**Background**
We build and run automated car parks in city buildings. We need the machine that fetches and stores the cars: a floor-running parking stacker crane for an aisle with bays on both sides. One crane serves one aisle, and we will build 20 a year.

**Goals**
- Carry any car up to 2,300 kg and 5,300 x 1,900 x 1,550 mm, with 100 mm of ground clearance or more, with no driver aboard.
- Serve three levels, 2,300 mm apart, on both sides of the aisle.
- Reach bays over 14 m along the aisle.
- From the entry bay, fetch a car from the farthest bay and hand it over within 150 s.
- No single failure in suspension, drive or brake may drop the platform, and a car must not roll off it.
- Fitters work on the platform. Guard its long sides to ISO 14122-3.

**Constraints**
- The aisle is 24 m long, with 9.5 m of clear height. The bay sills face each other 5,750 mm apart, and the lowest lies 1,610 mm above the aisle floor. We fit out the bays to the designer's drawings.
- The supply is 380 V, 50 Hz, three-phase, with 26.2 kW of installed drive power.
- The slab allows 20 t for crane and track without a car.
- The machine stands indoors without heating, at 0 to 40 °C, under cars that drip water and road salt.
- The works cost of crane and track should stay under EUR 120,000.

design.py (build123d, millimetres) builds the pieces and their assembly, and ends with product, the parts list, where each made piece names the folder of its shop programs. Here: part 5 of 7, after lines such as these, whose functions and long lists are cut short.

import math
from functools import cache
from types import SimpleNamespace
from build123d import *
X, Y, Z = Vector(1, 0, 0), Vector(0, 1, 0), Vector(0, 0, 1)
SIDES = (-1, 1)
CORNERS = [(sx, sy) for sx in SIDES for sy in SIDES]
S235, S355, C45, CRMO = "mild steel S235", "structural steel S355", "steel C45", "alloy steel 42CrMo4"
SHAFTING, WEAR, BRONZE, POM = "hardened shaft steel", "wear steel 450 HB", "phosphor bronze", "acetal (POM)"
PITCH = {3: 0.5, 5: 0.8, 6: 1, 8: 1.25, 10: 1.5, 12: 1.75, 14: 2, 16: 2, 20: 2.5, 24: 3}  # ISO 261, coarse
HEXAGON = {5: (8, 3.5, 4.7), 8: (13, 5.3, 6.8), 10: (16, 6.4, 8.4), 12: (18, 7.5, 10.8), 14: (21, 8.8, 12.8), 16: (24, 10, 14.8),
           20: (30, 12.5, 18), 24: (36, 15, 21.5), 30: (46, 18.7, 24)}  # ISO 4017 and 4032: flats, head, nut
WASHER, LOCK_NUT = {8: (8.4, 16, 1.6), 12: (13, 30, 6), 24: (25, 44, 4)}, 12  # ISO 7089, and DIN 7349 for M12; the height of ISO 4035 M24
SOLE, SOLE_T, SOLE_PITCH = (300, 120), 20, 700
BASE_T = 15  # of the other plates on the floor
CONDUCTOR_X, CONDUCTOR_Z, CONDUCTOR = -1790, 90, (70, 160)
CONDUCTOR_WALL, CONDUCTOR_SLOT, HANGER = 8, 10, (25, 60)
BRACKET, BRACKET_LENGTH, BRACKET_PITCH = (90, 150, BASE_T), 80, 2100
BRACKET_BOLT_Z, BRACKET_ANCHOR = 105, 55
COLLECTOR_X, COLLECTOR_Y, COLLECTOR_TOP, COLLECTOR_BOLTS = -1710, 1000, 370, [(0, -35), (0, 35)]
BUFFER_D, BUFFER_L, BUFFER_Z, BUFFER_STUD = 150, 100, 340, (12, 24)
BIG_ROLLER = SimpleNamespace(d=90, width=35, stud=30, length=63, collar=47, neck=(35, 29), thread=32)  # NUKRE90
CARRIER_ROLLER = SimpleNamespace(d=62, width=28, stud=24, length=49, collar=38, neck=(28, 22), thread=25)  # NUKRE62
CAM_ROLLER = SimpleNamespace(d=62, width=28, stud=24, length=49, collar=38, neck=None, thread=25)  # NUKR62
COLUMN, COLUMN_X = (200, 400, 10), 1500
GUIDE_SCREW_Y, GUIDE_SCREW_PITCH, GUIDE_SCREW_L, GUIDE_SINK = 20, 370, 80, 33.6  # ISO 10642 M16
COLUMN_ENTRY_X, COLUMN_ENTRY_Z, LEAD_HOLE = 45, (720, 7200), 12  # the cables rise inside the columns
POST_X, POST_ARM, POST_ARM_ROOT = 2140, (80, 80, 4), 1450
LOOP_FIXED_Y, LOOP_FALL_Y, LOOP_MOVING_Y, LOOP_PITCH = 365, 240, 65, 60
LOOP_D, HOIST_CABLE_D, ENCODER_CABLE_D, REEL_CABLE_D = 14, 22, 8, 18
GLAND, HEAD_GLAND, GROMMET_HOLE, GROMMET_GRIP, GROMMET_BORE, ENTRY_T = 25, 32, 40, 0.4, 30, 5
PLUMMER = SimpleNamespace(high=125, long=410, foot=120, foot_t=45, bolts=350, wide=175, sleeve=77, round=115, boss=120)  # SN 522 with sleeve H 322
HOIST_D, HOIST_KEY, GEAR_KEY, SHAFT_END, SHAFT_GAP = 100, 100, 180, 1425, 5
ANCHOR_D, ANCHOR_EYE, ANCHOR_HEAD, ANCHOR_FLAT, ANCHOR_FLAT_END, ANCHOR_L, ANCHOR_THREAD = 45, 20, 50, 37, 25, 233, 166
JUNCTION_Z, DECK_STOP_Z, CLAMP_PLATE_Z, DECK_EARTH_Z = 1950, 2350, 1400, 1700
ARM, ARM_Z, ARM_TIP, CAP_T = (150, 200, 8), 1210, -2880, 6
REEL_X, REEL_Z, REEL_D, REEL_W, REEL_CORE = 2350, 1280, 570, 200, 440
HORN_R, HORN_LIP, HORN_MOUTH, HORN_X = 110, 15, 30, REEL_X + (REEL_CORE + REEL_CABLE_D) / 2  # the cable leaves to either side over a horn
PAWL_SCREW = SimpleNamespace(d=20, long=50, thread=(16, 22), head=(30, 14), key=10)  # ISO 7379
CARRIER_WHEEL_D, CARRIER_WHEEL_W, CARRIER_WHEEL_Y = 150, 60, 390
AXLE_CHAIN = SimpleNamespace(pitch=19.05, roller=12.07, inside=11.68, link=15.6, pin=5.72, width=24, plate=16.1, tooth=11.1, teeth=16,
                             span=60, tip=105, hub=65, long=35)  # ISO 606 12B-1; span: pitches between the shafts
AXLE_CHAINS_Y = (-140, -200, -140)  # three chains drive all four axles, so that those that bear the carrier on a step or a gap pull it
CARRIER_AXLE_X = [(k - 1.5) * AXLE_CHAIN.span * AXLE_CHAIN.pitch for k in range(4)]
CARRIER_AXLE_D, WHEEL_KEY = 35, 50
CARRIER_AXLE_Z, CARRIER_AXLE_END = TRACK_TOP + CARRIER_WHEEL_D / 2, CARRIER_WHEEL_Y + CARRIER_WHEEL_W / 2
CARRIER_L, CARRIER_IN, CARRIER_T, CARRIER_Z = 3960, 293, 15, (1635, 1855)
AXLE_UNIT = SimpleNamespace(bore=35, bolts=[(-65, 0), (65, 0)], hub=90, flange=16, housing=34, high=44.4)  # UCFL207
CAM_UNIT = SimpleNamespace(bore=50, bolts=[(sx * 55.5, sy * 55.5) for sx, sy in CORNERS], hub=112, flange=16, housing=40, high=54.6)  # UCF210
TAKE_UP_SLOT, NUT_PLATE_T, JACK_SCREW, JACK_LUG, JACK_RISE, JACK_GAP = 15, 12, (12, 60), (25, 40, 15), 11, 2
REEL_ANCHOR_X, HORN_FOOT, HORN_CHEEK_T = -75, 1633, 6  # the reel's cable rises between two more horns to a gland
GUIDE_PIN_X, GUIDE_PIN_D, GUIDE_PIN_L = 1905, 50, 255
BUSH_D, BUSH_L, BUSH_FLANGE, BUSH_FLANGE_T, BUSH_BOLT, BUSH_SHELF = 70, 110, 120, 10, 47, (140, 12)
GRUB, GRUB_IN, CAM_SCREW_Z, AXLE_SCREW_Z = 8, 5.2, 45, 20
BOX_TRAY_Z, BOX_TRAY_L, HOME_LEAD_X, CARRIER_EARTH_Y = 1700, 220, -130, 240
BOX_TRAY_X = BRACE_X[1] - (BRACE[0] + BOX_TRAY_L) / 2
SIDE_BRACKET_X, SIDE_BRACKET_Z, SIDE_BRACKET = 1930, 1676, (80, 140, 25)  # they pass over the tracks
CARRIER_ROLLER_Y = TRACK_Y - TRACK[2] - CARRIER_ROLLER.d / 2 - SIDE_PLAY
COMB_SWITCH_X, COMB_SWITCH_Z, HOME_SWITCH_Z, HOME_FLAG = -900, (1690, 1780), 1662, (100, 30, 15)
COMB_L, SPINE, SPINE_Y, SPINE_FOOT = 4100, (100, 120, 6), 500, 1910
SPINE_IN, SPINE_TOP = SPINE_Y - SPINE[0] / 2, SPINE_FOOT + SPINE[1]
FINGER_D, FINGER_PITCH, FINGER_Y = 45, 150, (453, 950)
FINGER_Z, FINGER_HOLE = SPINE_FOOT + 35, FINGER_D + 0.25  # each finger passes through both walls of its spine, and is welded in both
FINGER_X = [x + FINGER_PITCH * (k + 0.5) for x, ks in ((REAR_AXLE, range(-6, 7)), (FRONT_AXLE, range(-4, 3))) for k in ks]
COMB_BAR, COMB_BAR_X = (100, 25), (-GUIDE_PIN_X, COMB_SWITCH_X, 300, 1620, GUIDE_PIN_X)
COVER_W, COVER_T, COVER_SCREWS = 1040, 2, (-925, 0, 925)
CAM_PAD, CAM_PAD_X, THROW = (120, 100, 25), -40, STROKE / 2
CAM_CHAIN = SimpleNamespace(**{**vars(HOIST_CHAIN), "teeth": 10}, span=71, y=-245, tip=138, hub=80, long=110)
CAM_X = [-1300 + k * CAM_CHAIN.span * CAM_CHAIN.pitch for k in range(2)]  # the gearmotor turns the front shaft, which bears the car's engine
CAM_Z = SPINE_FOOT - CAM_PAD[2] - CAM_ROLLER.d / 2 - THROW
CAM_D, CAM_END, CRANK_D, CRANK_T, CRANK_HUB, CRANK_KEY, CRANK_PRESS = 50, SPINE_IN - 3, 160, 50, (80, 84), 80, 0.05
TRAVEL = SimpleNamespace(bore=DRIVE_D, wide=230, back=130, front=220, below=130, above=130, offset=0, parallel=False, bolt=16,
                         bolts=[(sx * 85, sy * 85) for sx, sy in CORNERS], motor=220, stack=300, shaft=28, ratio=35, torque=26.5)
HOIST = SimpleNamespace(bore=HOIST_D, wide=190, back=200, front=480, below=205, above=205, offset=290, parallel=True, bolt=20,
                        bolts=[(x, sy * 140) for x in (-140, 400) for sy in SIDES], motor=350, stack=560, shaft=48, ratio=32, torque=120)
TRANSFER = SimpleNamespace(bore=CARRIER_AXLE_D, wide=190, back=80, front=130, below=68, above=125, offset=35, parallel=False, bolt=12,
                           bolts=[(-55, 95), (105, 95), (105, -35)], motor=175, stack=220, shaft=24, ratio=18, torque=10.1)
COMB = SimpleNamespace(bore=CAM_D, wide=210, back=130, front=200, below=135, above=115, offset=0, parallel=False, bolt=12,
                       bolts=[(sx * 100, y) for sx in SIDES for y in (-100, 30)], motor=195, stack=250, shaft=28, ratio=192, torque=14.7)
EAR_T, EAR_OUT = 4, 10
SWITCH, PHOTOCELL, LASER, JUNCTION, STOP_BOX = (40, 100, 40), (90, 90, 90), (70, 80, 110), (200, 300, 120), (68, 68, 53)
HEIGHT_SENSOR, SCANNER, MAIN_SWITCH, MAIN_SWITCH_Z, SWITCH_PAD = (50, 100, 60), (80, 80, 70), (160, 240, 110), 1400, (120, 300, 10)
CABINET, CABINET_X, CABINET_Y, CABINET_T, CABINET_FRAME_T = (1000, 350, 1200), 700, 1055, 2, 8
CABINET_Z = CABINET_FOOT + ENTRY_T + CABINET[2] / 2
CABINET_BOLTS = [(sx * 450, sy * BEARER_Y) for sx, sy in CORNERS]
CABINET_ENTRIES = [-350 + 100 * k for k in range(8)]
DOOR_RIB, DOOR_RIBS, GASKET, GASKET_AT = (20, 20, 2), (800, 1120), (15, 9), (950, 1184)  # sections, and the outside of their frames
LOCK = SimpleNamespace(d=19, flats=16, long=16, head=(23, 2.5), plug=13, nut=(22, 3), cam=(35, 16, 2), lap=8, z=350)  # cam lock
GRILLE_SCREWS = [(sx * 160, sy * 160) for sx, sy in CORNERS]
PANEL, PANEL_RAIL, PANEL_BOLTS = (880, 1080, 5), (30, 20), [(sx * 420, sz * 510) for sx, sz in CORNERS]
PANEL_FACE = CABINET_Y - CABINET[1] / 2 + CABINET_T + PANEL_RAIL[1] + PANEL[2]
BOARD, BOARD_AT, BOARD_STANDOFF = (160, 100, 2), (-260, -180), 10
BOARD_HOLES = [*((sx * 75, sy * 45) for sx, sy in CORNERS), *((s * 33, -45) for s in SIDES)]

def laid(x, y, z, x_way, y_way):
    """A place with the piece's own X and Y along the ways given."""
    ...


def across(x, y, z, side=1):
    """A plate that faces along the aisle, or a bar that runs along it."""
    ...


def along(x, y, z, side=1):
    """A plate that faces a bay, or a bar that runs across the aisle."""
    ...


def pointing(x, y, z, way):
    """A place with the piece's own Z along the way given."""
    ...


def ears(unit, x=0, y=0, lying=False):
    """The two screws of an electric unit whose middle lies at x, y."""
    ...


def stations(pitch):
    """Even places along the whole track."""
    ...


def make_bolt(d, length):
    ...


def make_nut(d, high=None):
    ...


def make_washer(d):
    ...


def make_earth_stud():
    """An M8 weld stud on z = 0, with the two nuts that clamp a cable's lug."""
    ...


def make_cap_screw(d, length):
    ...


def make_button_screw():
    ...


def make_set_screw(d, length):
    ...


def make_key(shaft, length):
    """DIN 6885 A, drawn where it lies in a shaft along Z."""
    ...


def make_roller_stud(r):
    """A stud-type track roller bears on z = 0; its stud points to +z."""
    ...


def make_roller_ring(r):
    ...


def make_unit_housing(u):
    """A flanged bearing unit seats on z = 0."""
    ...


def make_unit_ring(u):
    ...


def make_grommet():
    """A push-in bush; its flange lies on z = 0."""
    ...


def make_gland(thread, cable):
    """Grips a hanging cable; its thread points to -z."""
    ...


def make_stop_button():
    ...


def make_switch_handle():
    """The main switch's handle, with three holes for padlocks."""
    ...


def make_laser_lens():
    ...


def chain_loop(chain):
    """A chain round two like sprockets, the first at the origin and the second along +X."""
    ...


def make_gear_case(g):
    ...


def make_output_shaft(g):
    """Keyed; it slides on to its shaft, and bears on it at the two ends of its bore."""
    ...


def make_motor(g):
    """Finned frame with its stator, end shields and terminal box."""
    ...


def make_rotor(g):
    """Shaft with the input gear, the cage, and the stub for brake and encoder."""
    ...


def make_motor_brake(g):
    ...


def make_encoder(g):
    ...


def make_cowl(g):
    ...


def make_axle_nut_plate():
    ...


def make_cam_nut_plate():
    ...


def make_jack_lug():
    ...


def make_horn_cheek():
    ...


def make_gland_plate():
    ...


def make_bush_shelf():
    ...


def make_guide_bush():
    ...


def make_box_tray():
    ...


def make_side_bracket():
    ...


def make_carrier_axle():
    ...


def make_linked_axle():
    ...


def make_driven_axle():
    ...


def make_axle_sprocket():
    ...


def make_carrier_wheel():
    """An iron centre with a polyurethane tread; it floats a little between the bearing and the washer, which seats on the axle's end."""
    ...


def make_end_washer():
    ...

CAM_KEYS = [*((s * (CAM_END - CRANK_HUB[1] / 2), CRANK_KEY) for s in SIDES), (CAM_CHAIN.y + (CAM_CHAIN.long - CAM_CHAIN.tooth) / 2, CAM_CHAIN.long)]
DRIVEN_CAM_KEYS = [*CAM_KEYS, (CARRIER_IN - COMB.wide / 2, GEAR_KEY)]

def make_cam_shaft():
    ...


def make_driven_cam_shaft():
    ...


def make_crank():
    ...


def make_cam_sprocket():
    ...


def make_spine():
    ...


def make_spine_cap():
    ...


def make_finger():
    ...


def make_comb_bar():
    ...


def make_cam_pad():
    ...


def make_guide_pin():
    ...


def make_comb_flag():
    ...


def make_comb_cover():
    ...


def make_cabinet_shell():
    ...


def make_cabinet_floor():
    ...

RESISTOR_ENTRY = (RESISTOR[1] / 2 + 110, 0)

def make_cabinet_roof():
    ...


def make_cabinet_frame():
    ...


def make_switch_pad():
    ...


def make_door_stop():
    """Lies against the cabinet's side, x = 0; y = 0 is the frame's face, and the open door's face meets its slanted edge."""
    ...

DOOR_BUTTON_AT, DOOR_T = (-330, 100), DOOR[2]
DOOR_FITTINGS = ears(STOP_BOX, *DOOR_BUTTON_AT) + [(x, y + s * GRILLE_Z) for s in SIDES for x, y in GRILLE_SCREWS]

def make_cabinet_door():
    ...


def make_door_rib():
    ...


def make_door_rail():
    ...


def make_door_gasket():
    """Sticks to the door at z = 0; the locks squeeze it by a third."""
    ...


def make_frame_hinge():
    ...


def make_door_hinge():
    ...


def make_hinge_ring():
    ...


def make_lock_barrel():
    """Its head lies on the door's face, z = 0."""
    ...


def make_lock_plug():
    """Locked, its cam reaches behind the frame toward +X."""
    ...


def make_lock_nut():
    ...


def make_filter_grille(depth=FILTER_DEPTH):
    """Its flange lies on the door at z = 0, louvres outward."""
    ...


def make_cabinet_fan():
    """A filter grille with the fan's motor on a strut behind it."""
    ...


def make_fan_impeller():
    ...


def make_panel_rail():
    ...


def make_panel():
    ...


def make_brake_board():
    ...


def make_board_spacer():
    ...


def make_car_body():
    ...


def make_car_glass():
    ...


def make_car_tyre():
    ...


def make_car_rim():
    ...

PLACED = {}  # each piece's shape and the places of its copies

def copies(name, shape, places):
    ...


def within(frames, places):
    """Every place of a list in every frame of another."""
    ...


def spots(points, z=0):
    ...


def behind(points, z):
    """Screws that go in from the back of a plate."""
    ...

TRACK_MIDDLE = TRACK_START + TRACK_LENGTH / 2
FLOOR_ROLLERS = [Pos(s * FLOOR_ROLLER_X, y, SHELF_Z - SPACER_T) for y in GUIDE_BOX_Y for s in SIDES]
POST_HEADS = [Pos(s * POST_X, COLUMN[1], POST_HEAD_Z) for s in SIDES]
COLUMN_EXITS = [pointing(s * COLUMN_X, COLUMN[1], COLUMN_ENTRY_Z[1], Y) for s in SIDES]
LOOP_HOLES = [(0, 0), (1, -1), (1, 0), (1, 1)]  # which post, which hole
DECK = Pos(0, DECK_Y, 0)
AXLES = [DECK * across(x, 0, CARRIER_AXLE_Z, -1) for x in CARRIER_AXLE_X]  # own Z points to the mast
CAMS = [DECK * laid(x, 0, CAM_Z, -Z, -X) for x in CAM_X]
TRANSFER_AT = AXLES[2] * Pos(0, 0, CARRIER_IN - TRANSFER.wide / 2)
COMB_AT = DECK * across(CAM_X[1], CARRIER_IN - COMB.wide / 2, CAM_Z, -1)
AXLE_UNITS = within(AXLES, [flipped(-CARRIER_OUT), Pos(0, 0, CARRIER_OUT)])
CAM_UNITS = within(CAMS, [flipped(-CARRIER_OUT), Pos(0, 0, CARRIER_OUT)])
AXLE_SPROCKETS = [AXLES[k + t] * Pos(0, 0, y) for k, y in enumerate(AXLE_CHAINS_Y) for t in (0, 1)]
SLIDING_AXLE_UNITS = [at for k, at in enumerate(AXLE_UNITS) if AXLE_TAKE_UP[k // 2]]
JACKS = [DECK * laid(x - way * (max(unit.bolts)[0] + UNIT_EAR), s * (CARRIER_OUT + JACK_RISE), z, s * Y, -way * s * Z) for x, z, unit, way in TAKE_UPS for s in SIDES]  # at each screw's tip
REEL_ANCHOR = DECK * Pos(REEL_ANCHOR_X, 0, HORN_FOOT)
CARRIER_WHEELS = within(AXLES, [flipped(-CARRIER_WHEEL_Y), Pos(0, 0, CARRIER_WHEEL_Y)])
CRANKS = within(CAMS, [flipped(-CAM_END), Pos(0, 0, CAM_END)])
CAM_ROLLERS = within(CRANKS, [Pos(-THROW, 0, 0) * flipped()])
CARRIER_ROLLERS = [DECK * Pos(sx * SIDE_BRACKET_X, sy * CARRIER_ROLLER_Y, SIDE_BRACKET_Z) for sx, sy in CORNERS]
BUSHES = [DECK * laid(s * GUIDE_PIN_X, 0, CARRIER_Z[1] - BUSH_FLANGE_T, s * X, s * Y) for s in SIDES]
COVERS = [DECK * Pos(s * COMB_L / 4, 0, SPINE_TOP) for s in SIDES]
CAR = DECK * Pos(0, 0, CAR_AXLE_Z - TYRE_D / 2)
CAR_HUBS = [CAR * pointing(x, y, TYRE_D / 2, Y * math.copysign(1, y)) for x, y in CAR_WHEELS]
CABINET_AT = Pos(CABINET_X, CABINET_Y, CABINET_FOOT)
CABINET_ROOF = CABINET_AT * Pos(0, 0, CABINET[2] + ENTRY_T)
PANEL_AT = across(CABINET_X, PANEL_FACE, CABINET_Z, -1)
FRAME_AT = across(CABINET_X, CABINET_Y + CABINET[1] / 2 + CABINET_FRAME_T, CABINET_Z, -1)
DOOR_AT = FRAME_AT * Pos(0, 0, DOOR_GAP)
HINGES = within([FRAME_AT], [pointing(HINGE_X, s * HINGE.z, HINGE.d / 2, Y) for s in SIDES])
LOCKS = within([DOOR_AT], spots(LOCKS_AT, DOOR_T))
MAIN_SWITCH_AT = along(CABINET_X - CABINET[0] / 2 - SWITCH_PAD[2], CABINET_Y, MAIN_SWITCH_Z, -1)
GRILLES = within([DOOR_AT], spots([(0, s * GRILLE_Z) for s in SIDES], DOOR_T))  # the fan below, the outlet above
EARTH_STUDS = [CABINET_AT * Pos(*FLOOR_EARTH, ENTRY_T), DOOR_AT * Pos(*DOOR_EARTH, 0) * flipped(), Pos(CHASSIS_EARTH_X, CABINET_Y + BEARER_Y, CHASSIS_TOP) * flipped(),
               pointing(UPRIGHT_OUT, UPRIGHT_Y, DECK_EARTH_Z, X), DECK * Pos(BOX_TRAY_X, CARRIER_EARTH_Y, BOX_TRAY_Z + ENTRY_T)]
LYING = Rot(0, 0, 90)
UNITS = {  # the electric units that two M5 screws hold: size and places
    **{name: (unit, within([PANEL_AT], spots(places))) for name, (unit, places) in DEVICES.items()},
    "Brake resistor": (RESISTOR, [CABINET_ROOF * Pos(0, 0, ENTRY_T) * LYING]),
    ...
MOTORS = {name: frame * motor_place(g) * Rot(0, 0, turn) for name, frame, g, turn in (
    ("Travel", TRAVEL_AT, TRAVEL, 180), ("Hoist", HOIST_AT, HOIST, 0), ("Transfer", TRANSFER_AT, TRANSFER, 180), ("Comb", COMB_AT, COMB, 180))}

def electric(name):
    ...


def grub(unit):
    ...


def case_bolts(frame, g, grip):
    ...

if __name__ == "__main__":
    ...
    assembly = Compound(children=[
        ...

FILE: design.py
        *copies("Horn cheek", make_horn_cheek(), [REEL_ANCHOR * across(0, s * (REEL_W + HORN_CHEEK_T) / 2, HORN_R / 2) for s in SIDES]),  # Horn cheek
        *copies("Gland plate", make_gland_plate(), [REEL_ANCHOR * Pos(0, 0, HORN_R + ENTRY_T / 2)]),  # Gland plate
        *copies("Reel gland", make_gland(GLAND, REEL_CABLE_D), [REEL_ANCHOR * Pos(0, 0, HORN_R + ENTRY_T)]),  # Reel gland
        *copies("Jack lug", make_jack_lug(), within(JACKS, [Pos(0, 0, JACK_GAP + JACK_LUG[2] / 2)])),  # Jack lug
        *copies("Jack screw", make_set_screw(*JACK_SCREW), within(JACKS, [Pos(0, 0, JACK_SCREW[1])])),  # Jack screw
        *copies("Bush shelf", make_bush_shelf(), within(BUSHES, [Pos(0, 0, -BUSH_SHELF[1] / 2)])),  # Bush shelf
        *copies("Box tray", make_box_tray(), [DECK * Pos(BOX_TRAY_X, 0, BOX_TRAY_Z + ENTRY_T / 2)]),  # Box tray
        *copies("Side bracket", make_side_bracket(), [DECK * laid(sx * SIDE_BRACKET_X, sy * CARRIER_ROLLER_Y, SIDE_BRACKET_Z + SIDE_BRACKET[2] / 2, sy * X, sy * Y) for sx, sy in CORNERS]),  # Side bracket
        *copies("Guide bush", make_guide_bush(), BUSHES),  # Guide bush
        *copies("Bush washer", make_washer(8), within(BUSHES, spots([(0, s * BUSH_BOLT) for s in SIDES], BUSH_FLANGE_T))),  # Bush washer
        *copies("Bush bolt", make_bolt(8, 20), within(BUSHES, spots([(0, s * BUSH_BOLT) for s in SIDES], BUSH_FLANGE_T + WASHER[8][2]))),  # Bush bolt
        *copies("Axle bearing", make_unit_housing(AXLE_UNIT), AXLE_UNITS),  # Axle bearing
        *copies("Axle bearing ring", make_unit_ring(AXLE_UNIT), AXLE_UNITS),  # Axle bearing ring
        *copies("Cam bearing", make_unit_housing(CAM_UNIT), CAM_UNITS),  # Cam bearing
        *copies("Cam bearing ring", make_unit_ring(CAM_UNIT), CAM_UNITS),  # Cam bearing ring
        *copies("Axle bearing bolt", make_bolt(14, 30), within(AXLE_UNITS[4:6], spots(AXLE_UNIT.bolts, AXLE_UNIT.flange))),  # Axle bearing bolt
        *copies("Cam bearing bolt", make_bolt(14, 30), within(CAM_UNITS[2:], spots(CAM_UNIT.bolts, CAM_UNIT.flange))),  # Cam bearing bolt
        *copies("Axle nut plate", make_axle_nut_plate(), within(SLIDING_AXLE_UNITS, [Pos(0, 0, -CARRIER_T - NUT_PLATE_T / 2)])),  # Axle nut plate
        *copies("Cam nut plate", make_cam_nut_plate(), within(CAM_UNITS[:2], [Pos(0, 0, -CARRIER_T - NUT_PLATE_T / 2)])),  # Cam nut plate
        *copies("Slot bolt", make_bolt(14, 45), within(SLIDING_AXLE_UNITS, spots(AXLE_UNIT.bolts, AXLE_UNIT.flange)) + within(CAM_UNITS[:2], spots(CAM_UNIT.bolts, CAM_UNIT.flange))),  # Slot bolt
        *copies("Grub screw", make_set_screw(GRUB, GRUB), within(AXLE_UNITS, [grub(AXLE_UNIT)]) + within(CAM_UNITS, [grub(CAM_UNIT)])),  # Grub screw
        *copies("Carrier axle", make_carrier_axle(), AXLES[::3]),  # Carrier axle
        *copies("Linked axle", make_linked_axle(), AXLES[1:2]),  # Linked axle
        *copies("Driven axle", make_driven_axle(), AXLES[2:3]),  # Driven axle
        *copies("Axle key", make_key(CARRIER_AXLE_D, WHEEL_KEY), CARRIER_WHEELS + [TRANSFER_AT] + within(AXLE_SPROCKETS, [Pos(0, 0, (AXLE_CHAIN.long - AXLE_CHAIN.tooth) / 2)])),  # Axle key
        *copies("Axle sprocket", make_axle_sprocket(), AXLE_SPROCKETS),  # Axle sprocket
        *copies("Axle sprocket screw", make_set_screw(GRUB, 12), within(AXLE_SPROCKETS, [pointing(0, CARRIER_AXLE_D / 2 + 12, AXLE_SCREW_Z, Y)])),  # Axle sprocket screw
        *copies("Axle chain", chain_loop(AXLE_CHAIN), [DECK * across(x, y, CARRIER_AXLE_Z) for x, y in zip(CARRIER_AXLE_X, AXLE_CHAINS_Y)]),  # Axle chain
        *copies("Carrier wheel", make_carrier_wheel(), CARRIER_WHEELS),  # Carrier wheel
        *copies("End washer", make_end_washer(), within(CARRIER_WHEELS, [Pos(0, 0, CARRIER_WHEEL_W / 2 + 2.5)])),  # End washer
        *copies("End bolt", make_bolt(10, 25), within(CARRIER_WHEELS, [Pos(0, 0, CARRIER_WHEEL_W / 2 + 5)])),  # End bolt
        *copies("Transfer gear case", make_gear_case(TRANSFER), [TRANSFER_AT]),  # Transfer gear case
        *copies("Transfer output", make_output_shaft(TRANSFER), [TRANSFER_AT]),  # Transfer output
        *copies("Transfer motor", make_motor(TRANSFER), [MOTORS["Transfer"]]),  # Transfer motor
        *copies("Transfer rotor", make_rotor(TRANSFER), [MOTORS["Transfer"]]),  # Transfer rotor
        *copies("Transfer brake", make_motor_brake(TRANSFER), [MOTORS["Transfer"]]),  # Transfer brake
        *copies("Transfer encoder", make_encoder(TRANSFER), [MOTORS["Transfer"]]),  # Transfer encoder
        *copies("Transfer cowl", make_cowl(TRANSFER), [MOTORS["Transfer"]]),  # Transfer cowl
        *copies("Comb gear case", make_gear_case(COMB), [COMB_AT]),  # Comb gear case
        *copies("Comb output", make_output_shaft(COMB), [COMB_AT * LYING.inverse()]),  # Comb output
        *copies("Comb motor", make_motor(COMB), [MOTORS["Comb"]]),  # Comb motor
        *copies("Comb rotor", make_rotor(COMB), [MOTORS["Comb"]]),  # Comb rotor
        *copies("Comb brake", make_motor_brake(COMB), [MOTORS["Comb"]]),  # Comb brake
        *copies("Comb encoder", make_encoder(COMB), [MOTORS["Comb"]]),  # Comb encoder
        *copies("Comb cowl", make_cowl(COMB), [MOTORS["Comb"]]),  # Comb cowl
        *copies("Carrier case bolt", make_bolt(12, 35), case_bolts(TRANSFER_AT, TRANSFER, CARRIER_T) + case_bolts(COMB_AT, COMB, CARRIER_T)),  # Carrier case bolt
        *copies("Driven cam shaft", make_driven_cam_shaft(), CAMS[1:]),  # Driven cam shaft
        *copies("Cam shaft", make_cam_shaft(), CAMS[:1]),  # Cam shaft
        *copies("Crank key", make_key(CAM_D, CRANK_KEY), within(CAMS, [Pos(0, 0, z) for z, _ in CAM_KEYS[:2]])),  # Crank key

        *copies("Cam sprocket key", make_key(CAM_D, CAM_CHAIN.long), within(CAMS, [Pos(0, 0, CAM_KEYS[2][0])])),  # Cam sprocket key
        *copies("Comb gear key", make_key(CAM_D, GEAR_KEY), [CAMS[1] * Pos(0, 0, DRIVEN_CAM_KEYS[3][0])]),  # Comb gear key
        *copies("Cam sprocket", make_cam_sprocket(), within(CAMS, [Pos(0, 0, CAM_CHAIN.y)])),  # Cam sprocket
        *copies("Cam sprocket screw", make_set_screw(10, 16), within(CAMS, [pointing(0, CAM_D / 2 + 16, CAM_CHAIN.y + CAM_SCREW_Z, Y)])),  # Cam sprocket screw
        *copies("Cam chain", chain_loop(CAM_CHAIN), [DECK * across(CAM_X[0], CAM_CHAIN.y, CAM_Z)]),  # Cam chain
        *copies("Crank", make_crank(), CRANKS),  # Crank
        *copies("Cam roller stud", make_roller_stud(CAM_ROLLER), CAM_ROLLERS),  # Cam roller stud
        *copies("Cam roller", make_roller_ring(CAM_ROLLER), CAM_ROLLERS),  # Cam roller
        *copies("Carrier roller stud", make_roller_stud(CARRIER_ROLLER), CARRIER_ROLLERS),  # Carrier roller stud
        *copies("Carrier roller", make_roller_ring(CARRIER_ROLLER), CARRIER_ROLLERS),  # Carrier roller
        *copies("Carrier roller nut", make_nut(24), within(CARRIER_ROLLERS, [Pos(0, 0, SIDE_BRACKET[2])])),  # Carrier roller nut

        *copies("Spine", make_spine(), [DECK * along(0, s * SPINE_Y, SPINE_FOOT + SPINE[1] / 2) for s in SIDES]),  # Spine
        *copies("Spine cap", make_spine_cap(), [DECK * along(sx * (COMB_L + CAP_T) / 2, sy * SPINE_Y, SPINE_FOOT + SPINE[1] / 2) for sx, sy in CORNERS]),  # Spine cap
        *copies("Finger", make_finger(), [DECK * across(x, s * sum(FINGER_Y) / 2, FINGER_Z) for s in SIDES for x in FINGER_X]),  # Finger
        *copies("Comb bar", make_comb_bar(), [DECK * across(x, 0, SPINE_TOP - COMB_BAR[1] / 2) for x in COMB_BAR_X]),  # Comb bar
        *copies("Cam pad", make_cam_pad(), [DECK * Pos(x + CAM_PAD_X, s * SPINE_Y, SPINE_FOOT - CAM_PAD[2] / 2) for x in CAM_X for s in SIDES]),  # Cam pad
        *copies("Guide pin", make_guide_pin(), [DECK * Pos(s * GUIDE_PIN_X, 0, SPINE_TOP - COMB_BAR[1]) for s in SIDES]),  # Guide pin
        *copies("Comb flag", make_comb_flag(), [DECK * across(COMB_SWITCH_X, CARRIER_IN - SWITCH[2] - 10, SPINE_TOP - COMB_BAR[1])]),  # Comb flag
        *copies("Comb cover", make_comb_cover(), within(COVERS, [Pos(0, 0, COVER_T / 2)])),  # Comb cover
        *copies("Cover screw", make_button_screw(), within(COVERS, spots([(x, s * SPINE_Y) for x in COVER_SCREWS for s in SIDES], COVER_T))),  # Cover screw

        *copies("Cabinet shell", make_cabinet_shell(), [across(CABINET_X, CABINET_Y - CABINET[1] / 2, CABINET_Z, -1)]),  # Cabinet shell
        *copies("Cabinet floor", make_cabinet_floor(), [CABINET_AT * Pos(0, 0, ENTRY_T / 2)]),  # Cabinet floor
        *copies("Cabinet roof", make_cabinet_roof(), [CABINET_ROOF * Pos(0, 0, ENTRY_T / 2)]),  # Cabinet roof
        *copies("Cabinet frame", make_cabinet_frame(), [FRAME_AT * Pos(0, 0, -CABINET_FRAME_T / 2)]),  # Cabinet frame
        *copies("Switch pad", make_switch_pad(), [MAIN_SWITCH_AT * Pos(0, 0, -SWITCH_PAD[2] / 2)]),  # Switch pad
        *copies("Door stop", make_door_stop(), [FRAME_AT * laid(-CABINET[0] / 2, s * (DOOR_RIBS[1] - DOOR_RIB[0]) / 2, 0, X, Z) for s in SIDES]),  # Door stop
        *copies("Cabinet door", make_cabinet_door(), [DOOR_AT * Pos(0, 0, DOOR_T / 2)]),  # Cabinet door
        *copies("Door rib", make_door_rib(), [DOOR_AT * laid(s * (DOOR_RIBS[0] - DOOR_RIB[0]) / 2, 0, -DOOR_RIB[1] / 2, X, Z) for s in SIDES]),  # Door rib
        *copies("Door rail", make_door_rail(), [DOOR_AT * along(0, s * (DOOR_RIBS[1] - DOOR_RIB[0]) / 2, -DOOR_RIB[1] / 2) for s in SIDES]),  # Door rail
        *copies("Door gasket", make_door_gasket(), [DOOR_AT]),  # Door gasket
        *copies("Frame hinge", make_frame_hinge(), HINGES),  # Frame hinge
        *copies("Hinge ring", make_hinge_ring(), HINGES),  # Hinge ring
        *copies("Door hinge", make_door_hinge(), HINGES),  # Door hinge
        *copies("Lock barrel", make_lock_barrel(), LOCKS),  # Lock barrel
        *copies("Lock plug", make_lock_plug(), LOCKS),  # Lock plug
        *copies("Lock nut", make_lock_nut(), LOCKS),  # Lock nut
        *copies("Cabinet fan", make_cabinet_fan(), GRILLES[:1]),  # Cabinet fan
        *copies("Fan impeller", make_fan_impeller(), GRILLES[:1]),  # Fan impeller
        *copies("Filter grille", make_filter_grille(), GRILLES[1:]),  # Filter grille
        *copies("Grille screw", make_cap_screw(5, 12), within(GRILLES, spots(GRILLE_SCREWS, EAR_T))),  # Grille screw
        *copies("Door nut", make_nut(5), within([DOOR_AT], behind(DOOR_FITTINGS, 0))),  # Door nut
        *copies("Cabinet bolt", make_bolt(8, 16), within([CABINET_AT], spots(CABINET_BOLTS, ENTRY_T))),  # Cabinet bolt
        *copies("Panel rail", make_panel_rail(), [Pos(CABINET_X + x, PANEL_FACE - PANEL[2] - PANEL_RAIL[1] / 2, CABINET_Z) for x, z in PANEL_BOLTS if z > 0]),  # Panel rail
        *copies("Panel", make_panel(), [PANEL_AT * Pos(0, 0, -PANEL[2] / 2)]),  # Panel
        *copies("Panel bolt", make_bolt(8, 20), within([PANEL_AT], spots(PANEL_BOLTS))),  # Panel bolt
        *copies("Brake board", make_brake_board(), [PANEL_AT * Pos(*BOARD_AT, BOARD_STANDOFF)]),  # Brake board
        *copies("Board spacer", make_board_spacer(), within([PANEL_AT * Pos(*BOARD_AT, 0)], spots(BOARD_HOLES))),  # Board spacer
        *copies("Board screw", make_cap_screw(3, 16), within([PANEL_AT * Pos(*BOARD_AT, 0)], spots(BOARD_HOLES, BOARD_STANDOFF + BOARD[2]))),  # Board screw
        *electric("Hoist inverter"),  # Hoist inverter
        *electric("Travel inverter"),  # Travel inverter
        *electric("Carrier inverter"),  # Carrier inverter
        *electric("Main breaker"),  # Main breaker
        *electric("Branch breakers"),  # Branch breakers
        *electric("Contactor"),  # Contactor
        *electric("Power supply"),  # Power supply
        *electric("Safety relay"),  # Safety relay
        *electric("Controller"),  # Controller
        *electric("Terminal rail"),  # Terminal rail
        *electric("Brake resistor"),  # Brake resistor
        *electric("Limit switch"),  # Limit switch
        *electric("Carrier switch"),  # Carrier switch
        *electric("Photocell"),  # Photocell
        *electric("Deck scanner"),  # Deck scanner
        *electric("Height sensor"),  # Height sensor
        *electric("Main switch"),  # Main switch
        *copies("Switch handle", make_switch_handle(), [MAIN_SWITCH_AT]),  # Switch handle
        *electric("Laser sensor"),  # Laser sensor
        *copies("Laser lens", make_laser_lens(), UNITS["Laser sensor"][1]),  # Laser lens
        *electric("Deck junction box"),  # Deck junction box
        *electric("Carrier junction box"),  # Carrier junction box
        *electric("Stop box"),  # Stop box
        *copies("Stop button", make_stop_button(), UNITS["Stop box"][1]),  # Stop button
        *copies("Unit screw", make_cap_screw(5, 12), [at for unit, places in UNITS.values() for at in within(places, spots(ears(unit), EAR_T))]),  # Unit screw
        *copies("Gland", make_gland(GLAND, LOOP_D), [POST_HEADS[post] * Pos(k * LOOP_PITCH, LOOP_FIXED_Y - COLUMN[1], ENTRY_T) for post, k in LOOP_HOLES]
                + [Pos(SIDES[post] * POST_X + k * LOOP_PITCH, LOOP_MOVING_Y, CLAMP_PLATE_Z + ENTRY_T) for post, k in LOOP_HOLES]),  # Gland
        *copies("Encoder gland", make_gland(HEAD_GLAND, ENCODER_CABLE_D), COLUMN_EXITS[:1]),  # Encoder gland
        *copies("Hoist gland", make_gland(HEAD_GLAND, HOIST_CABLE_D), COLUMN_EXITS[1:]),  # Hoist gland
        *copies("Grommet", make_grommet(), [pointing(s * COLUMN_X + t * COLUMN_ENTRY_X, COLUMN[1], COLUMN_ENTRY_Z[0], Y) for s, t in CORNERS]
                + within([CABINET_AT], spots([(x, 0) for x in CABINET_ENTRIES], ENTRY_T)) + [CABINET_ROOF * Pos(*RESISTOR_ENTRY, ENTRY_T)]),  # Grommet
        *copies("Earth stud", make_earth_stud(), EARTH_STUDS),  # Earth stud

        *copies("Car body", make_car_body(), [CAR]),  # Car body
        *copies("Car glass", make_car_glass(), [CAR]),  # Car glass
        *copies("Car tyre", make_car_tyre(), CAR_HUBS),  # Car tyre
        *copies("Car rim", make_car_rim(), CAR_HUBS),  # Car rim
    ])

    # ==== Product ====

    def named(*kinds):
        """The copies of pieces; a pair (piece, numbers) takes only those copies."""
        pairs = [kind if isinstance(kind, tuple) else (kind, range(1, len(PLACED[kind][1]) + 1)) for kind in kinds]
        return [f"{name}-{k}" for name, numbers in pairs for k in numbers]

    def only(name, *numbers):
        return name, numbers

    def span(name, first, last):
        return name, range(first, last + 1)

    def place_of(copy):
        name, _, k = copy.rpartition("-")
        return PLACED[name][1][int(k) - 1]

    @cache
    def own_box(name):
        return PLACED[name][0].bounding_box()

    @cache
    def box_of(copy):
        box = own_box(copy.rpartition("-")[0])
        corners = [tuple((place_of(copy) * Pos(x, y, z)).position) for x in (box.min.X, box.max.X) for y in (box.min.Y, box.max.Y) for z in (box.min.Z, box.max.Z)]
        return [(min(values), max(values)) for values in zip(*corners)]

    def meet(a, b):
        return a != b and all(a0 < b1 + 0.02 and b0 < a1 + 0.02 for (a0, a1), (b0, b1) in zip(box_of(a), box_of(b)))

    def joined(how, piece, *others):
        """Joins each copy of a piece to the copies of the others that it meets."""
        return [[a, b, how] for a in named(piece) for b in named(*others) if meet(a, b) and (a < b or piece not in others or b not in named(piece))]

    def on_axis(copy, *kinds, within_mm=1e6):
        """The copies of these pieces whose origins lie on that copy's own Z axis."""
        offsets = {c: (place_of(copy).inverse() * place_of(c)).position for c in named(*kinds)}
        return [c for c, at in offsets.items() if math.hypot(at.X, at.Y) < 0.01 and abs(at.Z) < within_mm]

    def fixed_to(unit, *numbers):
        """An electric unit with its screws."""
        units = named(only(unit, *numbers) if numbers else unit)
        return units + [screw for screw in named("Unit screw") if any(meet(screw, copy) for copy in units)]

    def made(material, finish, *names):
        return {name: {"folder": name.lower().replace(" ", "_"), "material": material, "finish": finish} for name in names}

    def unit(bought, **parts):
        """The parts of one bought unit: material, finish and grams of each."""
        return {name.replace("_", " "): {"bought": bought, "material": material, "finish": finish, "grams": grams} for name, (material, finish, grams) in parts.items()}

    def standard(**parts):
        return {name.replace("_", " "): {"bought": bought} for name, bought in parts.items()}

    def thread(male, d, pitch, start, end):
        return {"male": male, "d": d, "pitch": pitch, "from": list(start), "to": list(end)}

    def gearmotor(name, bought, kilograms):
        shares = {"gear_case": ("cast iron", GEAR_BLUE, 0.36), "output": ("steel", "bright steel", 0.11), "motor": ("aluminium", MOTOR_BLUE, 0.3), "rotor": ("steel", "bright steel", 0.14),
                  "brake": ("steel", "blackened steel", 0.07), "cowl": ("steel", MOTOR_BLUE, 0.016)}
        parts = {f"{name}_{part}": (material, finish, round(1000 * kilograms * share)) for part, (material, finish, share) in shares.items()}
        return unit(bought, **parts, **{f"{name}_encoder": ("aluminium", "black plastic", 280)})

    BLUE, YELLOW, ORANGE, OXIDE = "#2c4796 paint", "#e2b514 paint", "#cf6a25 paint", "#6e3a36 paint"
    DARK, GREY, GEAR_BLUE, MOTOR_BLUE, BRIGHT = "#33353f paint", "#c9ccce paint", "#7f9bd0 paint", "#2f3c6e paint", "bright steel"
    GEARMOTORS = {"Travel": TRAVEL, "Hoist": HOIST, "Transfer": TRANSFER, "Comb": COMB}

    CHASSIS = ["Side beam", "Wheel cheek", "Wheel lid", "Cross beam", "Middle beam", "Apron", "Roller shelf", "Guide box side", "Guide box front",
               "Seat plate", "Bearer", "Cable tray", "Tow arm", "Laser stand", "Switch plate", "Travel torque plate"]
    MAST = ["Foot plate", "Column stub", "Column", "Head plate", "Tie", "Tie knee", "Guide strip", "Post arm", "Post stay", "Post head"]
    TOP_BEAM = ["Beam pad", "Beam flange", "Beam web", "Beam rib", "Outrigger", "Block seat", "Hoist bed", "Hoist torque plate"]
    WEIGHT = ["Weight face", "Weight long bar", "Weight side bar", "Weight lug", "Weight eye", "Weight shoe"]
    CARRIAGE = ["Upright", "Upright cap", "Doubler", "Roller plate", "Side roller lug", "Roller gusset", "Brake plate", "Clamp plate", "Limit flag", "Final flag", "Arm", "Arm cap", "Arm web",
                "Web flange", "Frame beam", "Anchor beam", "Low beam", "Carriage lug", "Deck seat"]
    DECK_FRAME = ["Pad foot", "Deck pad", "Edge beam", "Edge rib", "Track beam", "Outer joist", "Middle joist", "Deck end", "Photocell plate", "Deck track", "Track ramp", "Track flare",
                  "Walkway plate", "Well plate", "Horn plate", "Home flag", "Reel plate", "Dock plate", "Dock web", "Dock barrel", "Actuator plate", "Pawl cheek", "Pawl rest"]
    RAILING = ["Toe board", "Railing foot", "Railing post", "Hand rail", "Knee rail", "Scanner plate"]
    CARRIER = ["Carrier side", "Bulkhead", "Carrier brace", "Chain track", "Chain pan", "Horn cheek", "Gland plate", "Jack lug", "Bush shelf", "Box tray", "Side bracket"]
    COMB_FRAME = ["Spine", "Spine cap", "Comb bar", "Cam pad", "Guide pin", "Comb flag"]
    ENCLOSURE = ["Cabinet shell", "Cabinet floor", "Cabinet roof", "Cabinet frame", "Panel rail", "Switch pad", "Door stop"]
    DOOR_LEAF = ["Cabinet door", "Door rib", "Door rail"]
    SALOON = ["Car body", "Car glass", "Car tyre", "Car rim"]

    def motor_parts(name, *more):
        return [f"{name} {part}" for part in ("gear case", "motor", "brake", "encoder", "cowl", *more)]

    pieces = {
        **made(S235, OXIDE, "Centre rail", "Centre lug"),
        **made(S235, "#6f6a5e paint", "Sole plate"),
        **made(S355, YELLOW, "Stop base", "Stop post"),
        **made(S235, YELLOW, *RAILING),
        **made(S235, DARK, "Floor bracket", "Slow cam", "Long cam", "Weight guide", "Signal trough", "Power trough", "Weight fill"),
        **made(S355, BLUE, *CHASSIS, *MAST, *TOP_BEAM, *WEIGHT, *CARRIAGE, *DECK_FRAME, *CARRIER, *COMB_FRAME, "Lug gusset", "Rail hook", "End plate",
               "Keeper top", "Chain keeper", "Keeper post", "Cable horn", "Finger", "Comb cover", "Pawl"),
        **made(S235, ORANGE, "Wheel guard"),
        **made(S235, GREY, *ENCLOSURE, *DOOR_LEAF, "Aerial mast", "Laser target"),
        **made(S235, "zinc steel", "Panel", "Roller spacer", "End washer", "Housing shim", "Foot shim", "Roller washer", "Axle nut plate", "Cam nut plate"),
        **made(WEAR, OXIDE, "Guide rail"),
        **made(C45, "blackened steel", "Bearing cap", "Seal housing", "Half coupling", "Sleeve coupling", "Crank", "Hoist sprocket", "Cam sprocket", "Weight pin"),
        **made(CRMO, "blackened steel", "Wheel", "Front axle", "Drive axle", "Chain anchor"),
        **made(SHAFTING, "blackened steel", "Gear shaft", "Left shaft", "Middle shaft", "Right shaft", "Idler shaft", "Carrier axle", "Linked axle", "Driven axle", "Cam shaft", "Driven cam shaft",
               "Dock bolt"),
        **made(POM, "white plastic", "Weight roller"),
        **made(BRONZE, "bronze", "Guide bush"),
        **made("FR4", "green plastic", "Brake board"),
        # Every screw and nut on the crane is set with thread locker
        **standard(Conductor_bolt="ISO4017 M10x35", Housing_bolt="ISO4017 M12x35", Coupling_screw="ISO4026 M10x16", Coupling_bolt="ISO4017 M12x30",
                   Travel_case_bolt="ISO4017 M16x45", Guard_bolt="ISO4017 M10x50", Hook_bolt="ISO4017 M12x25", Collector_bolt="ISO4017 M8x25",
                   Foot_dowel="ISO2338 20x60", Guide_dowel="ISO2338 20x60", Foot_washer="ISO7089 M24", Foot_bolt="ISO4017 M24x65", Head_bolt="ISO4017 M20x65", Head_nut="ISO4032 M20",
                   Plummer_bolt="ISO4017 M24x70", Sleeve_screw="ISO4026 M12x20", Hoist_sprocket_screw="ISO4026 M12x25", Hoist_case_bolt="ISO4017 M20x45", Keeper_bolt="ISO4017 M12x140",
                   Anchor_nut="ISO4032 M24", Anchor_lock_nut="ISO4035 M24", Anchor_top_nut="ISO4032 M24", Weight_washer="ISO7089 M24", Weight_nut="ISO4032 M24",
                   Rail_brake_bolt="ISO4017 M16x45", Reel_bolt="ISO4017 M12x30", Bush_washer="ISO7089 M8", Bush_bolt="ISO4017 M8x20", End_bolt="ISO4017 M10x25", Roller_bolt="ISO4017 M12x25",
                   Axle_bearing_bolt="ISO4017 M14x30", Cam_bearing_bolt="ISO4017 M14x30", Grub_screw="ISO4026 M8x8", Axle_sprocket_screw="ISO4026 M8x12",
                   Cam_sprocket_screw="ISO4026 M10x16", Carrier_case_bolt="ISO4017 M12x35", Slot_bolt="ISO4017 M14x45", Jack_screw="ISO4026 M12x60", Cover_screw="ISO7380 M6x10",
                   Deck_bolt="ISO4017 M12x30", Railing_bolt="ISO4017 M12x35", Railing_nut="ISO4032 M12", Dock_pin="ISO2338 16x80", Actuator_bolt="ISO4017 M8x20", Pawl_nut="ISO4032 M16",
                   Door_nut="ISO4032 M5", Cabinet_bolt="ISO4017 M8x16", Panel_bolt="ISO4017 M8x20", Board_screw="ISO4762 M3x16",
                   Unit_screw="ISO4762 M5x12", Grille_screw="ISO4762 M5x12"),
        **unit("crane rail 38 kg/m, 5.25 m", Rail=("steel", OXIDE, 203000)),
        **unit("rail clip with captive M16 bolt", Rail_clip=("steel", "#5a5148 paint", 800)),
        **unit("countersunk socket screw M16 x 80, class 10.9", Guide_screw=("steel", "blackened steel", 138)),
        **unit("floor anchor M16 with washer and nut", Floor_anchor=("steel", "#5a5148 paint", 120)),
        **unit("self-adhesive stainless code tape 30 wide, 4.9 m", Code_tape=("stainless steel 304", "stainless steel", 580)),
        **unit("enclosed conductor rail, 5 poles, 400 V 80 A, with feed box and hangers", Conductor_housing=("PVC", "#4d5160 plastic", 105000), Conductor_bars=("copper", "copper", 26000)),
        **unit("current collector trolley with floating head, 5 poles, 80 A", Collector=("PA6", "black plastic", 2500)),
        **unit("sealed spherical roller bearing BS2-2216, 80 x 140 x 40", Wheel_bearing_inner=("steel", BRIGHT, 1400), Wheel_bearing_outer=("steel", BRIGHT, 1000)),
        **unit("shaft seal DIN 3760 70 x 90 x 10", Shaft_seal=("rubber NBR", "black rubber", 50)),
        **unit("cardan shaft with sliding spline, 985 long, flanges 150, 3 kN m", Cardan_shaft=("steel", DARK, 22000)),
        **unit("parallel key DIN6885 A 25 x 14 x 90", Wheel_key=(C45, BRIGHT, 230)),
        **unit("parallel key DIN6885 A 18 x 11 x 80", Coupling_key=(C45, BRIGHT, 120)),
        **unit("parallel key DIN6885 A 28 x 16 x 100", Hoist_key=(C45, BRIGHT, 330)),
        **unit("parallel key DIN6885 A 28 x 16 x 180", Hoist_gear_key=(C45, BRIGHT, 610)),
        **unit("parallel key DIN6885 A 10 x 8 x 50", Axle_key=(C45, BRIGHT, 30)),
        **unit("parallel key DIN6885 A 14 x 9 x 80", Crank_key=(C45, BRIGHT, 76)),
        **unit("parallel key DIN6885 A 14 x 9 x 110", Cam_sprocket_key=(C45, BRIGHT, 106)),
        **unit("parallel key DIN6885 A 14 x 9 x 180", Comb_gear_key=(C45, BRIGHT, 175)),
        **unit("stud-type track roller bearing NUKRE90 with eccentric neck", Guide_roller_stud=("steel", BRIGHT, 1000), Guide_roller=("steel", BRIGHT, 1050)),
        **unit("hexagon nut ISO 8673 M30 x 1.5", Guide_roller_nut=("steel", "zinc steel", 220)),
        **unit("stud-type track roller bearing NUKR62", Cam_roller_stud=("steel", BRIGHT, 450), Cam_roller=("steel", BRIGHT, 350)),
        **unit("stud-type track roller bearing NUKRE62 with eccentric neck", Carrier_roller_stud=("steel", BRIGHT, 480), Carrier_roller=("steel", BRIGHT, 350)),
        **unit("hexagon nut ISO 8673 M24 x 1.5", Carrier_roller_nut=("steel", "zinc steel", 110)),
        **unit("cellular polyurethane crane buffer 150 x 100, stud M12", Buffer=("TPU", "black rubber", 1500)),
        **unit("cellular polyurethane crane buffer 80 x 80, stud M12", Carrier_buffer=("TPU", "black rubber", 400)),
        **unit("heavy washer DIN 7349 M12, 30 x 6", Deck_washer=("steel", "zinc steel", 27)),
        **unit("plain bush ISO 3547, 50 x 55 x 40, steel with a PTFE lining", Dock_bush=("steel", "bronze", 124)),
        **unit("shoulder screw 20 x 50, M16, ISO 7379, 12.9", Pawl_screw=("steel", "blackened steel", 230)),
        **unit("electric linear actuator 24 V 9 A, 6800 N, 18 mm/s, stroke 100, with ball screw, brake, rear flange and end switches",
               Dock_actuator=("aluminium", DARK, 5500), Dock_rod=("stainless steel 304", "stainless steel", 1300)),
        **unit("plummer block SN 522 with sealed roller bearing and adapter sleeve, shaft 100", Plummer_block=("cast iron", BLUE, 23000), Plummer_sleeve=("steel", BRIGHT, 7000)),
        **unit("stack of 14 disc springs DIN 2093 A 50, nested in pairs", Anchor_spring=("spring steel", "blackened steel", 480)),
        **unit("roller chain 24B-1, simplex, 211 pitches, of which 33 lie over the sprockets", Hoist_chain=("steel", "blackened steel", 8900)),  # the grams of those 33
        **unit("connecting link 24B-1 with two end links", Chain_end=("steel", "blackened steel", 900)),
        **unit("ring load cell 50 kN for M24, 24 V, with safety fieldbus", Load_cell=("stainless steel 304", "stainless steel", 420)),
        **unit("spring-applied rail brake 40 kN, 24 V solenoid, for an 80 mm guide", Rail_brake=("steel", DARK, 40000), Rail_brake_jaw=("steel", BRIGHT, 1500)),
        **unit("spring cable reel 570 with 16 slip rings, 9 m, 400 V 16 A", Reel_body=("steel", "#3b3e2c paint", 22000), Reel_drum=("steel", "#3b3e2c paint", 33000)),
        **unit("two-bolt flange ball bearing, bore 35, with grub screw", Axle_bearing=("cast iron", "green paint", 900), Axle_bearing_ring=("steel", BRIGHT, 350)),
        **unit("four-bolt flange ball bearing, bore 50, with grub screw", Cam_bearing=("cast iron", "green paint", 1900), Cam_bearing_ring=("steel", BRIGHT, 600)),
        **unit("drive wheel 150 x 60, polyurethane on cast iron, bore 35 with keyway", Carrier_wheel=("cast iron", "#b8442a plastic", 4200)),
        **unit("sprocket 12B-1, 16 teeth, bore 35, keyway 10", Axle_sprocket=(C45, "blackened steel", 950)),
        **unit("roller chain 12B-1, simplex, 136 pitches", Axle_chain=("steel", "grey steel", 3000)),
        **unit("roller chain 24B-1, simplex, 152 pitches", Cam_chain=("steel", "grey steel", 41000)),
        **gearmotor("Travel", "bevel gearbox 35:1 with motor 400 V 4 kW, brake 55 N m and encoder", 98),
        **gearmotor("Hoist", "parallel-shaft gearbox 32:1 with motor 400 V 18.5 kW, brake 200 N m and absolute encoder", 370),
        **gearmotor("Transfer", "bevel gearbox 18:1 with motor 400 V 1.5 kW, brake 20 N m and encoder", 36),
        **gearmotor("Comb", "bevel gearbox 192:1 with motor 400 V 2.2 kW, brake 28 N m and encoder", 85),
        **unit("frequency inverter 400 V 22 kW with its own fan and safe torque off", Hoist_inverter=("PC-ABS V0", "dark grey plastic", 14000)),
        **unit("frequency inverter 400 V 5.5 kW with its own fan, built-in braking resistor and safe torque off", Travel_inverter=("PC-ABS V0", "dark grey plastic", 3800)),
        **unit("frequency inverter 400 V 2.2 kW with its own fan, built-in braking resistor and safe torque off", Carrier_inverter=("PC-ABS V0", "dark grey plastic", 2000)),
        **unit("enclosed main switch 400 V 80 A, four poles, with a handle for padlocks", Main_switch=("PC V0", "yellow plastic", 1500), Switch_handle=("PA6", "red plastic", 90)),
        **unit("moulded-case circuit breaker 400 V 80 A", Main_breaker=("PBT-GF30 V0", "light grey plastic", 2000)),
        **unit("row of four miniature circuit breakers 400 V, 16, 10, 10 and 6 A", Branch_breakers=("PA6 V0", "light grey plastic", 1500)),
        **unit("contactor 400 V 80 A, four poles, coil 24 V", Contactor=("PBT-GF30 V0", "light grey plastic", 1500)),
        **unit("power supply 400 V to 24 V 30 A", Power_supply=("aluminium", "aluminium", 1500)),
        **unit("programmable safety relay 24 V, two channels, with speed monitor and safety fieldbus", Safety_relay=("PC V0", "yellow plastic", 700)),
        **unit("programmable controller 24 V, 40 inputs, 40 outputs, fieldbus, power-line modem", Controller=("PC-ABS V0", "light grey plastic", 1000)),
        **unit("terminal block row on a mounting rail, 400 V", Terminal_rail=("PA6 V0", "grey plastic", 2000)),
        **unit("filter fan 24 V 60 W, 550 m3/h, for a 292 mm cut-out", Cabinet_fan=("ABS V0", "light grey plastic", 3000), Fan_impeller=("PA6-GF30", "black plastic", 400)),
        **unit("outlet filter grille for a 292 mm cut-out", Filter_grille=("ABS V0", "light grey plastic", 900)),
        **unit("weld-on lift-off hinge 14 x 80 with welding ribs, 60 kg a pair", Frame_hinge=(S235, GREY, 58), Door_hinge=(S235, GREY, 35), Hinge_ring=("brass", "brass", 1)),
        **unit("cam lock 19 x 16, cam 35, 2 keys, keyed alike", Lock_barrel=("zinc", "chrome", 17.6), Lock_plug=("zinc", "zinc steel", 22.5), Lock_nut=("steel", "zinc steel", 3.2)),
        **unit("self-adhesive EPDM foam strip 15 x 9, 4.2 m", Door_gasket=("foam", "black rubber", 80)),
        **unit("braking resistor 20 ohm in a mesh cage with thermostat", Brake_resistor=("steel", "zinc steel", 12000)),
        **unit("inductive limit switch 24 V, 40 mm range, turnable head, two outputs", Limit_switch=("PBT-GF30", "black plastic", 250)),
        **unit("inductive proximity sensor 24 V, 20 mm range, turnable head", Carrier_switch=("PBT-GF30", "black plastic", 250)),
        **unit("photocell sensor 24 V in a guard housing", Photocell=("aluminium", "#2d3557 paint", 700)),
        **unit("3D laser scanner sensor 24 V, 10 m, with safety fieldbus", Deck_scanner=("aluminium", "black plastic", 600)),
        **unit("code tape position sensor 24 V, with safety fieldbus", Height_sensor=("aluminium", "black plastic", 350)),
        **unit("laser distance sensor 24 V, 50 m", Laser_sensor=("aluminium", "#2d3557 paint", 800), Laser_lens=("acrylic", "#ff2a3c plastic", 20)),
        **unit("junction box 200 x 300 with glands, terminals, reversing relays and safety fieldbus inputs", Deck_junction_box=("steel", GREY, 4500)),
        **unit("junction box 200 x 300 with plug sockets and safety fieldbus inputs", Carrier_junction_box=("steel", GREY, 4500)),
        **unit("emergency stop station 68 x 68 with fixing ears, 2 NC", Stop_box=("ABS", "yellow plastic", 120), Stop_button=("PA6", "red plastic", 28)),
        **unit("push-in rubber cable bush for a 40 mm hole, bore 30", Grommet=("rubber", "black rubber", 10)),
        **unit("strain-relief gland M25 x 1.5 for a 14 mm cable", Gland=("PA6", "black plastic", 17)),
        **unit("strain-relief gland M25 x 1.5 for an 18 mm reeling cable", Reel_gland=("brass", "nickel", 50)),
        **unit("strain-relief gland M32 x 1.5 for a 22 mm cable", Hoist_gland=("PA6", "black plastic", 20)),
        **unit("strain-relief gland M32 x 1.5 with an insert for an 8 mm cable", Encoder_gland=("PA6", "black plastic", 30)),
        **unit("earth weld stud M8 with two nuts", Earth_stud=("steel", "zinc steel", 26)),
        **unit("nylon spacer sleeve 6 x 3.2 x 10", Board_spacer=("PA6", "white plastic", 0.3)),
        **unit("saloon car 4.5 m", Car_body=("steel", "#74161c paint", 1140000), Car_glass=("glass", "#46565c plastic", 40000),
               Car_tyre=("rubber", "black rubber", 8000), Car_rim=("aluminium", "aluminium", 7000)),
    }
    for name in SALOON:
        pieces[name]["prop"] = True
    pieces["Floor anchor"]["hosted"] = True  # it goes into the car park's floor
    for name, threads in {
        "Rail clip": [thread(True, 16, 2, (0, 0, 0), (0, 0, 1 - SOLE_T))],
        "Floor anchor": [thread(True, 16, 2, (0, 0, BASE_T), (0, 0, 0))],
        "Guide screw": [thread(True, 16, 2, (0, 0, -30), (0, 0, -GUIDE_SCREW_L))],
        **{name: [thread(True, d, 1.5, (0, 0, 0), (0, 0, -9))] for name, d in (("Gland", GLAND), ("Reel gland", GLAND), ("Hoist gland", HEAD_GLAND), ("Encoder gland", HEAD_GLAND))},
        **{name: [thread(True, BUFFER_STUD[0], PITCH[BUFFER_STUD[0]], (0, 0, 0), (0, 0, -BUFFER_STUD[1]))] for name in ("Buffer", "Carrier buffer")},
        "Pawl screw": [thread(True, PAWL_SCREW.thread[0], PITCH[PAWL_SCREW.thread[0]], (0, 0, 0), (0, 0, -PAWL_SCREW.thread[1]))],
        "Lock barrel": [thread(True, LOCK.d, 1, (0, 0, 0), (0, 0, -LOCK.long))],
        "Lock nut": [thread(False, LOCK.d, 1, (0, 0, -DOOR_T), (0, 0, -DOOR_T - LOCK.nut[1]))],
        **{f"{name} roller stud": [thread(True, r.stud, 1.5, (0, 0, r.length - r.thread), (0, 0, r.length))]
           for name, r in (("Guide", BIG_ROLLER), ("Carrier", CARRIER_ROLLER), ("Cam", CAM_ROLLER))},
        **{f"{name} roller nut": [thread(False, r.stud, 1.5, (0, 0, 0), (0, 0, HEXAGON[r.stud][2]))] for name, r in (("Guide", BIG_ROLLER), ("Carrier", CARRIER_ROLLER))},
        **{name: [thread(False, GRUB, PITCH[GRUB], *((0, u.bore / 2 + wall, u.high - GRUB_IN) for wall in (6, 0)))] for name, u in (("Axle bearing ring", AXLE_UNIT), ("Cam bearing ring", CAM_UNIT))},
        "Axle sprocket": [thread(False, GRUB, PITCH[GRUB], (0, AXLE_CHAIN.hub / 2, AXLE_SCREW_Z), (0, CARRIER_AXLE_D / 2, AXLE_SCREW_Z))],
        "Chain anchor": [thread(True, 24, PITCH[24], (0, 0, -ANCHOR_L), (0, 0, ANCHOR_THREAD - ANCHOR_L))],
        "Collector": [thread(False, 8, PITCH[8], (x, y, 0), (x, y, -20)) for x, y in COLLECTOR_BOLTS],
        "Plummer block": [thread(False, 12, PITCH[12], (0, PLUMMER.boss, 0), (0, PLUMMER.boss - 24, 0))],
        "Conductor housing": [thread(False, 10, PITCH[10], *((-x - CONDUCTOR[0] / 2, BRACKET_BOLT_Z - CONDUCTOR_Z, TRACK_MIDDLE - y) for x in (HANGER[0], 0))) for y in stations(BRACKET_PITCH)],
        **{f"{name} gear case": [thread(False, g.bolt, PITCH[g.bolt], (x, y, g.wide / 2), (x, y, g.wide / 2 - 28)) for x, y in g.bolts] for name, g in GEARMOTORS.items()},
    }.items():
        pieces[name]["threads"] = threads

    # ---- What moves as one ----
    turning = {}  # body: the body that carries it, and its copies; it turns about its first copy's own Z

    for k, wheel in enumerate(named(span("Wheel", 1, 2)), 1):
        turning[f"front wheel {k}"] = "crane", on_axis(wheel, "Wheel", "Front axle", "Wheel key", "Wheel bearing inner", within_mm=200)
    turning["drive wheels"] = "crane", on_axis("Wheel-3", "Wheel", "Drive axle", "Wheel key", "Wheel bearing inner") + named(
        "Half coupling", "Coupling screw", "Coupling key", "Gear shaft", "Cardan shaft", "Coupling bolt", "Travel output")
    turning["hoist shaft"] = "crane", on_axis("Left shaft-1", "Left shaft", "Middle shaft", "Right shaft", "Hoist key", "Hoist gear key", "Hoist sprocket", "Plummer sleeve",
                                               "Sleeve coupling", "Hoist output") + named("Sleeve screw", span("Hoist sprocket screw", 1, 4))
    for k, shaft in enumerate(named("Idler shaft"), 1):
        turning[f"idler {k}"] = "crane", on_axis(shaft, "Idler shaft", "Hoist key", "Hoist sprocket", "Plummer sleeve", within_mm=300) + named(span("Hoist sprocket screw", 2 * k + 3, 2 * k + 4))
    for k, axle in enumerate(("Carrier axle-1", "Linked axle-1", "Driven axle-1", "Carrier axle-2"), 1):
        turning[f"carrier axle {k}"] = "carrier", [axle] + on_axis(axle, "Axle key", "Carrier wheel", "End washer", "End bolt", "Axle bearing ring", "Axle sprocket", "Transfer output") + named(
            span("Grub screw", 2 * k - 1, 2 * k), span("Axle sprocket screw", max(1, 2 * k - 2), min(len(AXLE_SPROCKETS), 2 * k - 1)))
    for k, shaft in enumerate(named("Cam shaft", "Driven cam shaft"), 1):
        turning[f"cam shaft {k}"] = "carrier", [shaft] + on_axis(shaft, "Crank key", "Cam sprocket key", "Comb gear key", "Cam sprocket", "Crank", "Cam bearing ring", "Comb output") + named(
            span("Cam roller stud", 2 * k - 1, 2 * k), span("Grub screw", 2 * k + 7, 2 * k + 8), only("Cam sprocket screw", k))
    for name in GEARMOTORS:
        turning[f"{name.lower()} rotor"] = "crane" if name in ("Travel", "Hoist") else "carrier", [f"{name} rotor-1"]
    for k, roller in enumerate(named("Guide roller"), 1):
        turning[f"guide roller {k}"] = "crane" if k <= len(FLOOR_ROLLERS) else "platform", [roller]
    for k, roller in enumerate(named("Cam roller"), 1):
        turning[f"cam roller {k}"] = f"cam shaft {(k + 1) // 2}", [roller]
    for k, roller in enumerate(named("Carrier roller"), 1):
        turning[f"carrier roller {k}"] = "carrier", [roller]
    for k, roller in enumerate(named("Weight roller"), 1):
        turning[f"weight roller {k}"] = "counterweight", [roller]
    turning["reel"] = "platform", ["Reel drum-1"]
    turning["fan"] = "door", ["Fan impeller-1"]
    turning["door"] = "crane", named("Door hinge", *DOOR_LEAF, "Door gasket", "Lock barrel", "Lock nut", "Cabinet fan", "Filter grille", "Grille screw", "Door nut",
                                     only("Stop button", 3), only("Earth stud", 2)) + fixed_to("Stop box", 3)

    for k in (1, 2):
        turning[f"pawl {k}"], turning[f"lock {k}"] = ("platform", [f"Pawl-{k}"]), ("door", [f"Lock plug-{k}"])

    ANCHOR_SET = ["Chain anchor", "Anchor spring", "Anchor nut", "Anchor lock nut", "Anchor top nut", "Chain end"]
